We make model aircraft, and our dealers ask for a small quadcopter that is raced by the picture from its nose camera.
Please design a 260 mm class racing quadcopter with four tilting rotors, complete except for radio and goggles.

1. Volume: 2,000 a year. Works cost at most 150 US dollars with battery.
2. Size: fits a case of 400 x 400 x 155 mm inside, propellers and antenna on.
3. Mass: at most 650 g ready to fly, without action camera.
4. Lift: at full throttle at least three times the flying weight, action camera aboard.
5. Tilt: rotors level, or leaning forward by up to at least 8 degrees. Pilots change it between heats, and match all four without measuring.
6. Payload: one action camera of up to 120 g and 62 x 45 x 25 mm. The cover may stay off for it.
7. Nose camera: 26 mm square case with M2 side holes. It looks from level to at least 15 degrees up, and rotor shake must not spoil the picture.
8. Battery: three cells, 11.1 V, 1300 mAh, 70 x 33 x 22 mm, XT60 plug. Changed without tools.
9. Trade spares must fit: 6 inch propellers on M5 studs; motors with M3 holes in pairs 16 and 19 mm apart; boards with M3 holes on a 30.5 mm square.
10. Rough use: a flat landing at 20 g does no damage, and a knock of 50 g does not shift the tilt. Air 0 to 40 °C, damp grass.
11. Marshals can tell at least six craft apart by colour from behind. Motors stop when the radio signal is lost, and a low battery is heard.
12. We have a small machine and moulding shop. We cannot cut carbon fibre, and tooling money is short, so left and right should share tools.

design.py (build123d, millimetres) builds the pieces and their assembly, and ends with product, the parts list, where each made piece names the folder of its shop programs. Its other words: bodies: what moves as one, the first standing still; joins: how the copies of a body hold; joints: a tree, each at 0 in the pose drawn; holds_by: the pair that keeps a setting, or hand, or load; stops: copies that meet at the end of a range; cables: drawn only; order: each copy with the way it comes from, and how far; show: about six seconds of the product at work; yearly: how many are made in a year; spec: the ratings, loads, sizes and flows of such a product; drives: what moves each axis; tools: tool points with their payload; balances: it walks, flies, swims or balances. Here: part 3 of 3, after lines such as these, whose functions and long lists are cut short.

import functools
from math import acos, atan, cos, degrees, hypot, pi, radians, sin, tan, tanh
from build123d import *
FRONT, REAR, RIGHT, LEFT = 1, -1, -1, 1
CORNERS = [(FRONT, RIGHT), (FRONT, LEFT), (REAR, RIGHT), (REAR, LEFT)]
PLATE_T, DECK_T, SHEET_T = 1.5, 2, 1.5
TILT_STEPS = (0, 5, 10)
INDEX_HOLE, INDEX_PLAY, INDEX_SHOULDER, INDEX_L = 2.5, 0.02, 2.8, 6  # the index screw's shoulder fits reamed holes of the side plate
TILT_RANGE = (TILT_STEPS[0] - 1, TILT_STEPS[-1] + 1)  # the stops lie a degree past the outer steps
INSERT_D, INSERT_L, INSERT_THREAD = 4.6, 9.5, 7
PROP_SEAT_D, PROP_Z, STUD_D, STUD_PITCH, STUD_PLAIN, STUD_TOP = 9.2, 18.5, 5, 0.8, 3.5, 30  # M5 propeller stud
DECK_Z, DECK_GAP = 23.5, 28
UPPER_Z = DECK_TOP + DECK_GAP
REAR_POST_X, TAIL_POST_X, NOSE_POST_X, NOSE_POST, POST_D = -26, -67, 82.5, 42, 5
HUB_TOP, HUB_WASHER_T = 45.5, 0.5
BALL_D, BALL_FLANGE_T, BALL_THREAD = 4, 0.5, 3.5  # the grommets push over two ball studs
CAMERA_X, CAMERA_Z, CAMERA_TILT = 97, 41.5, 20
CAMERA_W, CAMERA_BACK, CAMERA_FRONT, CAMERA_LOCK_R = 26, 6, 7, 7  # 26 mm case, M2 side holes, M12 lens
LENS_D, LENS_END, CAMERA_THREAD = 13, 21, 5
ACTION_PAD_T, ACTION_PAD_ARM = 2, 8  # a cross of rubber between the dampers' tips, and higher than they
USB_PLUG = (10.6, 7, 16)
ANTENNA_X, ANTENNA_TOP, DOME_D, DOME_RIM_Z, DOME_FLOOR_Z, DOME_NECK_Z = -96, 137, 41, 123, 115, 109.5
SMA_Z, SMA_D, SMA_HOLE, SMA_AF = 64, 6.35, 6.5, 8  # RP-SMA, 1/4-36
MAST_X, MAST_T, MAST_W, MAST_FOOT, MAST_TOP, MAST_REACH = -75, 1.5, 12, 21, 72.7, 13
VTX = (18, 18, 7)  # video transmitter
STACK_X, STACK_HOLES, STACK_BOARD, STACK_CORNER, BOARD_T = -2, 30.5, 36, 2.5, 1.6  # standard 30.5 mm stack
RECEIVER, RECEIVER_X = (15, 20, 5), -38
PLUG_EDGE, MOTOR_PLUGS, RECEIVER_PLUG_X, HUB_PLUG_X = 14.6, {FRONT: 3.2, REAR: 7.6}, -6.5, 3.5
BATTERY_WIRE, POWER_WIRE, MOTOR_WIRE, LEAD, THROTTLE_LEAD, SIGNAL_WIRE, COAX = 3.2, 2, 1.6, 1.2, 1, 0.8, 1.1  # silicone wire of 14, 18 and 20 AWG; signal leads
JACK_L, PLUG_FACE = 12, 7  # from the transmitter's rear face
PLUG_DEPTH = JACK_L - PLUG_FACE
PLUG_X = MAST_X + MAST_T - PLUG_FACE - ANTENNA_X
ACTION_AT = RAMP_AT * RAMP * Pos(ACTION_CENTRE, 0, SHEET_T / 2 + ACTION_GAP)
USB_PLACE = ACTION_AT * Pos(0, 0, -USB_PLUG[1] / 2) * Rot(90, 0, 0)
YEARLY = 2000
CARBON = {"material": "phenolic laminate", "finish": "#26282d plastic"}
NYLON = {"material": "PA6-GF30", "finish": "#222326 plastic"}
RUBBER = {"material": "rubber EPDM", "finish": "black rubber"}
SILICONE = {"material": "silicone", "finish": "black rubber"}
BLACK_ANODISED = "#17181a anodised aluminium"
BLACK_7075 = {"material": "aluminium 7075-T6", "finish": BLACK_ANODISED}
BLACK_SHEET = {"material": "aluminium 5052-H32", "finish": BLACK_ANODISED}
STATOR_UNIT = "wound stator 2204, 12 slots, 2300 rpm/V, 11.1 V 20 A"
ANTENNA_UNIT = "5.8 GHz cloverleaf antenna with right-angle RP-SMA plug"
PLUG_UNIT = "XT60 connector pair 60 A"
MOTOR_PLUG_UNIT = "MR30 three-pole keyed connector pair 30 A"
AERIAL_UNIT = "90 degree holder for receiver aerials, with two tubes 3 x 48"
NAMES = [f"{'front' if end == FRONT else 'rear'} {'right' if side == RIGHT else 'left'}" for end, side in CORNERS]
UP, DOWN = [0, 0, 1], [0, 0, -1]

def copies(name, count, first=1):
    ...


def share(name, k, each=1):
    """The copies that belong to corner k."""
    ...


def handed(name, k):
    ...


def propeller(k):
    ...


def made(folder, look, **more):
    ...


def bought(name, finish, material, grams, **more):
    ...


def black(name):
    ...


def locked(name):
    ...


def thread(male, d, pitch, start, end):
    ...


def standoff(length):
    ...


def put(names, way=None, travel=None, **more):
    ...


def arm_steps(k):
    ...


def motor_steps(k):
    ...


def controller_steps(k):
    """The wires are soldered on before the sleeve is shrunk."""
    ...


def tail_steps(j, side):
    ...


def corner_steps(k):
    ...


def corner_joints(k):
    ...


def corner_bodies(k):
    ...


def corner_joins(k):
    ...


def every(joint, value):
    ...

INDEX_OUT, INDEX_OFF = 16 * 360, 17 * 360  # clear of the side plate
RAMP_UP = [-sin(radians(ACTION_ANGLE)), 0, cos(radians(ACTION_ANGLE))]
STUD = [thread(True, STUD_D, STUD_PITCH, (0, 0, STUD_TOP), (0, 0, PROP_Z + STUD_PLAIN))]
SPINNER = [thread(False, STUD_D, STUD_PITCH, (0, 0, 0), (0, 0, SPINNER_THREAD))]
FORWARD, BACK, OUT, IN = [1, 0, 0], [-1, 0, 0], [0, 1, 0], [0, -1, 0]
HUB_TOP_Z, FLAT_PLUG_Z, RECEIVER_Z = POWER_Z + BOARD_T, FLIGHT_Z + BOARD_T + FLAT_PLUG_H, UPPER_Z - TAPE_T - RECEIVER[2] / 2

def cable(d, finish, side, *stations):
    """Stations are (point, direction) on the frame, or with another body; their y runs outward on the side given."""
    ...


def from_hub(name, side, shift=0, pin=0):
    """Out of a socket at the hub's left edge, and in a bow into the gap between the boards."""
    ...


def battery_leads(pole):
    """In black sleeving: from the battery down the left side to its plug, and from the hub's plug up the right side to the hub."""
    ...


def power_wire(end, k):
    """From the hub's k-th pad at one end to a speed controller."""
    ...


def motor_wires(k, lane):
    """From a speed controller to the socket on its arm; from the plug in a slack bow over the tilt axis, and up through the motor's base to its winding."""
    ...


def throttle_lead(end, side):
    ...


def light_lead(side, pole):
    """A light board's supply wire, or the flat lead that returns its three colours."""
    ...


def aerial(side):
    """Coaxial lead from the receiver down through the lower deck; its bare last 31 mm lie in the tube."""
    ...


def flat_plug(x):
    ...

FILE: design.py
def receiver_wire(pin, finish):
    """Supply, ground or signal: one core of the flat lead from the flight controller to the receiver."""
    run = [(flat_plug(RECEIVER_PLUG_X), OUT), ((-14, 22.4, 44), (-1, 0, -0.2)), ((-23.5, 17, 45), (-0.3, -1, 0.35)), ((-25, 10.5, 48.4), (-0.3, -1, 0.4)),
           ((RECEIVER_X + RECEIVER[0] / 2, 6, RECEIVER_Z), BACK)]
    return cable(SIGNAL_WIRE, finish, RIGHT, *[(Vector(point) + Vector(way).cross(Vector(UP)).normalized() * pin, way) for point, way in run])


LEADS = [
    cable(LEAD, "black plastic", RIGHT, *from_hub("controller", RIGHT), ((2.6, 17.2, 37.8), (0.1, 1, 0)), ((2.2, 21.4, 41.4), (-0.2, 0, 1)), (flat_plug(HUB_PLUG_X), IN)),
    *[receiver_wire(pin, f"{colour} plastic") for pin, colour in zip((-1, 0, 1), ("#a3161c", "#4a2c1c", "#e2762b"))],
    cable(LEAD, "black plastic", LEFT, *from_hub("camera", LEFT), ((12.5, 0, 39.4), FORWARD), ((22.6, 0, 44), (0.6, 0, 0.8)), ((36, 0, 50.4), (1, 0, 0.12)), ((76, 6, 53), (1, 0.15, -0.2)),
          ((CAMERA_X - CAMERA_BACK, 7, CAMERA_Z + 6), FORWARD, "camera")),
    cable(LEAD, "black plastic", RIGHT, *from_hub("transmitter", RIGHT, -1.5), ((-15, 0, 39.6), (-0.6, 0.7, 0.1)), ((-21.5, 8.4, 41), (-0.7, 0.7, 0.2)), ((-30, 14.6, 43.4), (-1, 0.4, 0.15)),
          ((-43, 16.4, 45.5), (-1, 0.1, 0.3)), ((-56, 17.4, 55), (-0.4, 0, 1)), ((MAST_X + MAST_T + VTX[0] - 3, VTX[1] / 2, SMA_Z - 1), IN)),
    cable(LEAD, "black plastic", LEFT, *from_hub("action camera", LEFT)[:2], ((15, 20.5, 48), (1, 0, 0.6)), ((38, 19, 57), (0.7, 0, 0.7)), ((USB_PLACE * Pos(0, 0, -USB_PLUG[2] / 2)).position, IN))]

product = {
    "name": "Sphinx FPV racing quadcopter",
    "yearly": YEARLY,
    "pieces": {
        "Lower deck": made("lower_deck", CARBON),
        "Upper deck": made("upper_deck", CARBON),
        "Side plate": made("side_plate", CARBON),
        "Tail frame": made("tail_frame", CARBON),
        "Action camera plate": made("action_plate", CARBON),
        "Front arm": made("front_arm", CARBON, finish="#3a3e48 plastic"),
        "Rear arm": made("rear_arm", CARBON, finish="#3a3e48 plastic"),
        "Lower hub": made("lower_hub", NYLON),
        "Upper hub": made("upper_hub", NYLON),
        "Front elbow": made("front_elbow", NYLON),
        "Rear elbow": made("rear_elbow", NYLON),
        "Motor mount": made("motor_mount", NYLON),
        "Cap": made("cap", {"material": "aluminium 6061-T6", "finish": "#1478e6 anodised aluminium"}),
        "Motor base": made("motor_base", BLACK_7075),
        "Right-hand bell": made("right_hand_bell", BLACK_7075, threads=STUD),
        "Left-hand bell": made("left_hand_bell", BLACK_7075, threads=STUD),
        "Flux ring": made("flux_ring", {"material": "mild steel S235", "finish": "nickel"}),
        "Shaft": made("shaft", {"material": "stainless steel 420", "finish": "stainless steel"}),
        "Black propeller CCW": made("propeller_ccw", NYLON),
        "Black propeller CW": made("propeller_cw", NYLON),
        "Grey propeller CW": made("propeller_cw", NYLON, finish="#8b8e92 plastic"),
        "Grey propeller CCW": made("propeller_ccw", NYLON, finish="#8b8e92 plastic"),
        "Right-hand spinner": made("right_hand_spinner", {"material": "aluminium 6061-T6", "finish": BLACK_ANODISED}, threads=SPINNER),
        "Left-hand spinner": made("left_hand_spinner", {"material": "aluminium 6061-T6", "finish": "aluminium"}, threads=SPINNER),
        "Canopy": made("canopy", {"material": "PC", "finish": "#f1f2f4 plastic"}),
        "Damper": made("damper", SILICONE),
        "Action damper": made("action_damper", SILICONE),
        "Action camera pad": made("action_pad", RUBBER),
        "Pad underlay": made("pad_underlay", RUBBER),
        "Battery pad": made("battery_pad", RUBBER),
        "Camera cradle": made("camera_cradle", BLACK_SHEET),
        "Action ramp": made("action_ramp", BLACK_SHEET),
        "Antenna bracket": made("antenna_bracket", BLACK_SHEET),
        "Power hub": made("power_hub", {"material": "FR4", "finish": "black plastic"}),
        "Flight controller": made("flight_controller", {"material": "FR4", "finish": "black plastic"}),
        "Speed controller": made("speed_controller", {"material": "FR4", "finish": "black plastic"}),
        "Light board": made("light_board", {"material": "FR4", "finish": "black plastic"}),
        "Hub bolt": locked("ISO7380 M3x25"),
        "Hub washer": black("ISO7089 M3"),
        "Hub screw": black("TAPPING 2.9x22"),
        "Clamp screw": black("TAPPING 2.9x19"),
        "Insert": bought("blind knurled insert M3 x 9.5, for moulding in", "brass", "brass C360", 0.8, threads=[thread(False, 3, 0.5, (0, 0, 0), (0, 0, -INSERT_THREAD))]),
        "Elbow pin": bought("slotted spring pin ISO 8752 2 x 14", "blackened steel", "spring steel", 0.2),
        "Cap screw": black("ISO4762 M3x8"),
        "Index insert": {"bought": "INSERT M2x4"},
        "Index screw": bought("shoulder screw M2, shoulder 2.5 x 2.8", "blackened steel", "bolt steel 23MnB4", 0.35, threads=[thread(True, 2, 0.4, (0, 0, -INDEX_SHOULDER), (0, 0, -INDEX_L))]),
        "Motor screw": bought("low-head socket screw DIN 7984 M3 x 6 with threadlocking patch", "blackened steel", "bolt steel 23MnB4", 0.6, threads=[thread(True, 3, 0.5, (0, 0, 0), (0, 0, -6))]),
        "Bearing outer ring": {"bought": "BEARING 683"},
        "Bearing inner ring": {"bought": "BEARING 683"},
        "Stator": bought(STATOR_UNIT, "#2f8f5b paint", "electrical steel M270-35A", 5),
        "Winding": bought(STATOR_UNIT, "copper", "copper", 3.5),
        "Magnet": bought("neodymium arc magnet N48SH (150 C), 4.1 x 6.5 x 1", "nickel", "steel", 0.2),
        "Lower shim": bought("shim ring 3 x 4.3 x 0.2", "brass", "brass C260", 0.01),
        "Shaft clip": {"bought": "DIN6799 2.3"},
        "Stack bolt": black("ISO7380 M3x25"),
        "Short spacer": bought("nylon spacer 3.2 x 5 x 4", "black plastic", "PA6", 0.05),
        "Long spacer": bought("nylon spacer 3.2 x 5 x 11", "black plastic", "PA6", 0.15),
        "Stack nut": bought("nylon nut M3", "black plastic", "PA6", 0.05, threads=[thread(False, 3, 0.5, (0, 0, 0), (0, 0, 2.4))]),
        "Deck tape": bought("double-sided acrylic foam tape 24 x 12 x 1, for 120 C", "black rubber", "foam", 0.15),
        "Controller tape": bought("double-sided acrylic foam tape 24 x 12 x 2, for 120 C", "black rubber", "foam", 0.3),
        "Front sleeve": bought("heat-shrink sleeve 16 x 36", "black plastic", "PVC", 0.45, flexible=True),
        "Rear sleeve": bought("heat-shrink sleeve 16 x 36", "black plastic", "PVC", 0.45, flexible=True),
        "Motor socket": bought(MOTOR_PLUG_UNIT, "black plastic", "PA6", 1.2),
        "Motor plug": bought(MOTOR_PLUG_UNIT, "black plastic", "PA6", 1.2),

        "Receiver tape": bought("double-sided foam tape 13 x 18 x 1", "black rubber", "foam", 0.1),
        "Light spacer": bought("nylon spacer 2.2 x 5 x 1", "black plastic", "PA6", 0.02),
        "Light screw": bought("nylon socket screw M2 x 5", "black plastic", "PA6", 0.04, threads=[thread(True, 2, 0.4, (0, 0, 0), (0, 0, -5))]),
        "Light nut": bought("nylon nut M2", "black plastic", "PA6", 0.02, threads=[thread(False, 2, 0.4, (0, 0, 0), (0, 0, 1.6))]),
        "Front standoff": standoff(UPPER_Z - HUB_TOP),
        "Rear standoff": standoff(DECK_GAP),
        "Canopy standoff": standoff(NOSE_POST),
        "Standoff screw": locked("ISO7380 M3x8"),
        "Holder screw": locked("ISO7380 M3x10"),
        "Deck screw": locked("ISO7380 M3x6"),
        "Camera": bought("FPV camera 600 TVL, 26 mm case, M12 lens, 5 V 0.1 A", "black plastic", "ABS", 12,
                         threads=[thread(False, 2, 0.4, (0, side * CAMERA_W / 2, z), (0, side * (CAMERA_W / 2 - CAMERA_THREAD), z)) for side in (RIGHT, LEFT) for z in (0, -CAMERA_LOCK_R)]),
        "Camera washer": black("DIN137 M2"),
        "Camera screw": black("ISO4762 M2x6"),
        "Bracket screw": locked("ISO7380 M3x8"),
        "Bracket nut": black("ISO10511 M3"),
        "Clinch nut": {"bought": "CLINCH M3"},
        "Video transmitter": bought("video transmitter 5.8 GHz 25 mW, RP-SMA jack, 7 to 16 V 0.1 A", "#50535a paint", "aluminium 6061-T6", 7,
                                    threads=[thread(True, SMA_D, 0.706, (-JACK_L, 0, 0), (0, 0, 0))]),
        "Jack nut": bought("SMA panel nut 1/4-36", "brass", "brass C360", 0.4, threads=[thread(False, SMA_D, 0.706, (0, 0, 0), (0, 0, 2))]),
        "Antenna plug": bought(ANTENNA_UNIT, "brass", "brass C360", 4, threads=[thread(False, SMA_D, 0.706, (PLUG_X, 0, 0), (PLUG_X - PLUG_DEPTH, 0, 0))]),
        "Antenna sleeve": bought(ANTENNA_UNIT, "#1b1c20 plastic", "PVC", 0.3),
        "Antenna stem": bought(ANTENNA_UNIT, "#d2143c plastic", "copper", 2),
        "Antenna dome": bought(ANTENNA_UNIT, "#1b1c20 plastic", "ABS", 5),
        "Receiver": bought("radio receiver 2.4 GHz, 8 channels on one lead, two coaxial aerials, failsafe, 5 V 0.05 A", "black plastic", "ABS", 3),
        "Aerial holder": bought(AERIAL_UNIT, "black plastic", "PA6", 0.8),
        "Aerial tube": bought(AERIAL_UNIT, "black plastic", "PA6", 0.2),
        "Battery": bought("LiPo battery 3S 11.1 V 1300 mAh 65C", "#2c2f36 plastic", "PVC", 112),
        "Battery strap": bought("hook-and-loop battery strap 15 x 200", "black fabric", "fabric", 3),
        "Bumper": bought("self-adhesive foam pad 14 x 11 x 3", "black rubber", "foam", 0.1),
        "Camera strap": bought("hook-and-loop strap 15 x 200", "black fabric", "fabric", 3),  # its spare length is wound on itself
        "USB plug": bought("micro USB plug on the action camera's 5 V lead", "black plastic", "PVC", 2),
        # The hub's half is tied under the lower deck; the battery's half is pulled off it to switch off or to change the battery
        "Hub plug": bought(PLUG_UNIT, "#d9a441 plastic", "PA6", 3.3),
        "Battery plug": bought(PLUG_UNIT, "#d9a441 plastic", "PA6", 3.6),
        "Cable tie": bought("cable tie 2.5 x 100", "black plastic", "PA6", 0.12, flexible=True),
        "Plug tie": bought("cable tie 2.5 x 100", "black plastic", "PA6", 0.15, flexible=True),
        "Lead tie": bought("cable tie 2.5 x 100", "black plastic", "PA6", 0.15, flexible=True),
        "Hub plug tie": bought("cable tie 2.5 x 100", "black plastic", "PA6", 0.15, flexible=True),
        "Grommet": bought("silicone grommet 3 x 5 x 8", "white rubber", "silicone", 0.1),
        "Canopy stud": bought("ball stud M3, ball 4", "aluminium", "aluminium 6061-T6", 0.25, threads=[thread(True, 3, 0.5, (0, 0, 0), (0, 0, -BALL_THREAD))]),
    },
    "bodies": {"frame": [], **{name: parts for k in range(4) for name, parts in corner_bodies(k).items()}, "camera": ["Camera-1", *copies("Camera washer", 4), *copies("Camera screw", 4)]},
    "joins": [*[join for k in range(4) for join in corner_joins(k)],
              *[[name, plate, "snap"] for name in copies("Damper", 4) for plate in ("Lower deck-1", "Camera cradle-1")],
              *[[name, plate, "snap"] for name in copies("Action damper", 4) for plate in ("Action ramp-1", "Action camera plate-1")],
              *[[f"Grommet-{n}", other, "snap"] for n in (1, 2) for other in ("Canopy-1", f"Canopy stud-{n}")],
              ["Action camera pad-1", "Action camera plate-1", "glue"], ["Bumper-1", "Action ramp-1", "glue"],
              *[[f"Cable tie-{n}", f"Rear arm-{n}", "tie"] for n in (1, 2)], ["Lead tie-1", "Lower deck-1", "tie"],
              ["Hub plug tie-1", "Lower deck-1", "tie"], ["Hub plug tie-1", "Hub plug-1", "tie"],
              ["Clinch nut-1", "Antenna bracket-1", "press"], ["Receiver tape-1", "Upper deck-1", "glue"], ["Receiver-1", "Receiver tape-1", "glue"],
              ["Pad underlay-1", "Upper deck-1", "glue"], ["Battery pad-1", "Pad underlay-1", "glue"],
              ["Camera strap-1", "Action camera plate-1", "tie"], ["Camera strap-1", "USB plug-1", "tie"], ["Battery strap-1", "Battery-1", "tie"], ["Battery strap-1", "Upper deck-1", "tie"]],  # closed by hook and loop
    "joints": [*[joint for k in range(4) for joint in corner_joints(k)],
               {"name": "camera pitch", "type": "hinge", "on": "frame", "moves": "camera", "at": [CAMERA_X, 0, CAMERA_Z], "axis": [0, -1, 0], "range": [0, CAMERA_TILT],
                "holds_by": ["Camera-1", "Camera cradle-1"]}],
    "stops": [*[{"joint": f"{NAMES[k]} tilt", "at": at, "between": [f"Motor mount-{k + 1}", f"Side plate-{k % 2 + 1}"]} for k in range(4) for at in TILT_RANGE],
              *[{"joint": "camera pitch", "at": at, "between": ["Camera screw-2", "Camera cradle-1"]} for at in (0, CAMERA_TILT)]],
    # 9.55 / 2300 N m an ampere: 12 A steady and 20 A at most, of which the throttle cap leaves 15 A; 25,500 rpm on 11.1 V
    "drives": [{"joint": f"{NAMES[k]} rotor", "by": [f"Stator-{k + 1}", f"Flux ring-{k + 1}"], "rated": 0.05, "peak": 0.08, "speed": 153000} for k in range(4)],
    # An action camera up to 62 x 45 x 25 is strapped on its pad and flown with the canopy off
    "tools": [{"on": "Action camera plate-1", "at": list((ACTION_AT * Pos(0, 0, PLATE_T + ACTION_PAD_T)).position), "payload_kg": 0.12}],
    "balances": True,
    # 11.1 V, 18 A in a hover and 60 A in bursts, where the flight controller caps the throttle: battery, XT60 pair (the only hard stop), power hub, four speed controllers (20 A each).
    #   This rail has no fuse and the pack no cut-off, which would drop the craft; the hub sounds an alarm before the cells are flat.
    # 11.1 V behind the hub's 0.5 A fuse: the video transmitter (0.1 A) and two light boards (0.05 A each, through the colour switch).
    # 5 V, 2 A: the hub's converter feeds flight controller, receiver, camera, buzzer and the action camera's USB lead; a diode keeps the set-up port's 5 V off this rail.
    # 3.3 V: made on the flight controller, for processor, gyroscope and accelerometer, and on each speed controller.
    # Each motor: three wires, through a keyed plug on its arm, from its speed controller, which senses the back-EMF and brakes; a throttle lead comes from the flight controller.
    # Receiver: two aerials, and a lead of three cores to the flight controller, which cuts the throttles when it is disarmed or loses the signal.
    # Camera: supply and video to the hub, video on to the transmitter. Battery voltage and finder: the lead from hub to flight controller.
    "cables": [*battery_leads("+"), *battery_leads("-"), *[power_wire(end, k) for end in (FRONT, REAR) for k in range(4)],
               *[wire for k in range(4) for lane in (-1, 0, 1) for wire in motor_wires(k, lane)], *[throttle_lead(*corner) for corner in CORNERS],
               *[light_lead(side, pole) for side in (RIGHT, LEFT) for pole in "+-"], aerial(RIGHT), aerial(LEFT), *LEADS],
    # The speed controllers come with their wires and motor sockets on, and are soldered to the power hub before the flight controller covers it.
    # All other leads plug in at a board's edge. The side plates line up the pivots before the hub is shut, and the propellers come last
    "order": [
        *[arm_steps(k) for k in range(4)], *[group for k in range(4) for group in motor_steps(k)], *[controller_steps(k) for k in range(4)],
        *[tail_steps(j, side) for j, side in enumerate((RIGHT, LEFT))],
        {"group": "hub", "steps": [put("Lower hub-1"), *[put(f"@arm {k + 1}", UP, 20) for k in range(4)], put("Upper hub-1", UP, 20),
                                   put("Side plate-1", (0, RIGHT, 0), 14), put("Side plate-2", (0, LEFT, 0), 14), put(copies("Clamp screw", 4), DOWN, 23)]},
        {"group": "upper deck", "steps": [
            put("Upper deck-1"), put("Receiver tape-1", DOWN, 4), put("Receiver-1", DOWN, 8),
            {"group": "antenna bracket", "steps": [put("Antenna bracket-1"), put("Clinch nut-1", DOWN, 4)]}, put("@antenna bracket", UP, 5),
            put("Bracket screw-2", UP, 11), put("Bracket nut-1", DOWN, 7)]},
        {"group": "canopy", "steps": [put("Canopy-1"), put(copies("Grommet", 2), UP, 5)]},
        {"group": "action ramp", "steps": [put("Action ramp-1"), put(copies("Action damper", 4), RAMP_UP, 6), put("Bumper-1", BACK, 5)]},
        put("Lower deck-1"), put(copies("Damper", 4), DOWN, 6), put("Camera cradle-1", DOWN, 34),
        put(copies("Deck tape", 2), UP, 4), put("@controller 1", UP, 8), put("@controller 2", UP, 8),
        put("@hub", UP, 25), put(copies("Hub washer", 4), DOWN, 4), put(copies("Hub screw", 4), DOWN, 26), put(copies("Hub bolt", 2), DOWN, 28), put(copies("Front standoff", 2), UP, 8),
        put(copies("Stack bolt", 4), DOWN, 28), put(copies("Short spacer", 4), UP, 26), put("Power hub-1", UP, 26), put("@tail 1", UP, 30), put("@tail 2", UP, 30),
        put(copies("Long spacer", 4), UP, 22), put("Flight controller-1", UP, 12), put(copies("Stack nut", 4), UP, 8), *[step for k in range(4) for step in corner_steps(k)],
        put([*copies("Rear standoff", 2), "Canopy standoff-1"], UP, 30), put(copies("Standoff screw", 2), DOWN, 11),
        put(["Aerial holder-1", *copies("Aerial tube", 2)], DOWN, 8), put("Holder screw-1", DOWN, 13),
        put("@upper deck", UP, 20), put(["Standoff screw-3", "Bracket screw-1"], UP, 11), put("Video transmitter-1", FORWARD, 16), put("Jack nut-1", BACK, 16),
        put([f"Antenna {part}-1" for part in ("plug", "sleeve", "stem", "dome")], BACK, 12),
        put("@action ramp", UP, 20), put(copies("Deck screw", 2), UP, 9), put("Action camera plate-1", RAMP_UP, 6), put("Action camera pad-1", RAMP_UP, 6),
        put("USB plug-1", OUT, 32), put("Camera strap-1", in_place="wound"),
        put("Camera-1", UP, 30), *[put(share(name, j, 2), (0, side, 0), 8) for j, side in enumerate((RIGHT, LEFT)) for name in ("Camera washer", "Camera screw")],
        put([*copies("Plug tie", 4), *copies("Cable tie", 2), "Lead tie-1"], in_place="tied"), put(copies("Canopy stud", 2), UP, 20),
        put("Pad underlay-1", UP, 20), put("Battery pad-1", UP, 20), put("Battery-1", UP, 30), put("Battery strap-1", in_place="wound"), put(["Hub plug-1", "Battery plug-1"], DOWN, 20),
        put("Hub plug tie-1", in_place="tied"),
        put("@canopy", path=[[0, 0, 30], [16, 0, 0], [0, 0, 50]]),
        put([propeller(k) for k in range(4)], UP, 14), put([handed("spinner", k) for k in range(4)], UP, 8)],
    "show": [{"move": every("rotor", 1080), "seconds": 1.5, "steady": True},
             {"move": every("index", INDEX_OUT), "seconds": 0.8},
             {"move": {**every("tilt", TILT_STEPS[-1]), "camera pitch": CAMERA_TILT}, "seconds": 1.2},
             {"move": every("rotor", 3960), "seconds": 3, "steady": True}],
    "spec": {"size": [322, None, ANTENNA_TOP], "grams": 520, "volts": 11.1,
             "mates": [["Flight controller-1", f"holes {STACK_HOLES}"], ["Right-hand bell-1", f"M{STUD_D}"], ["Left-hand bell-1", f"M{STUD_D}"]],
             # The throttle cap leaves each rotor 5.5 N, together 3.8 times the weight without action camera; the loads keep the uncapped 6 N
             "loads": [{"on": f"Motor base-{k + 1}", "newtons": 6, "way": UP} for k in range(4)]},
}
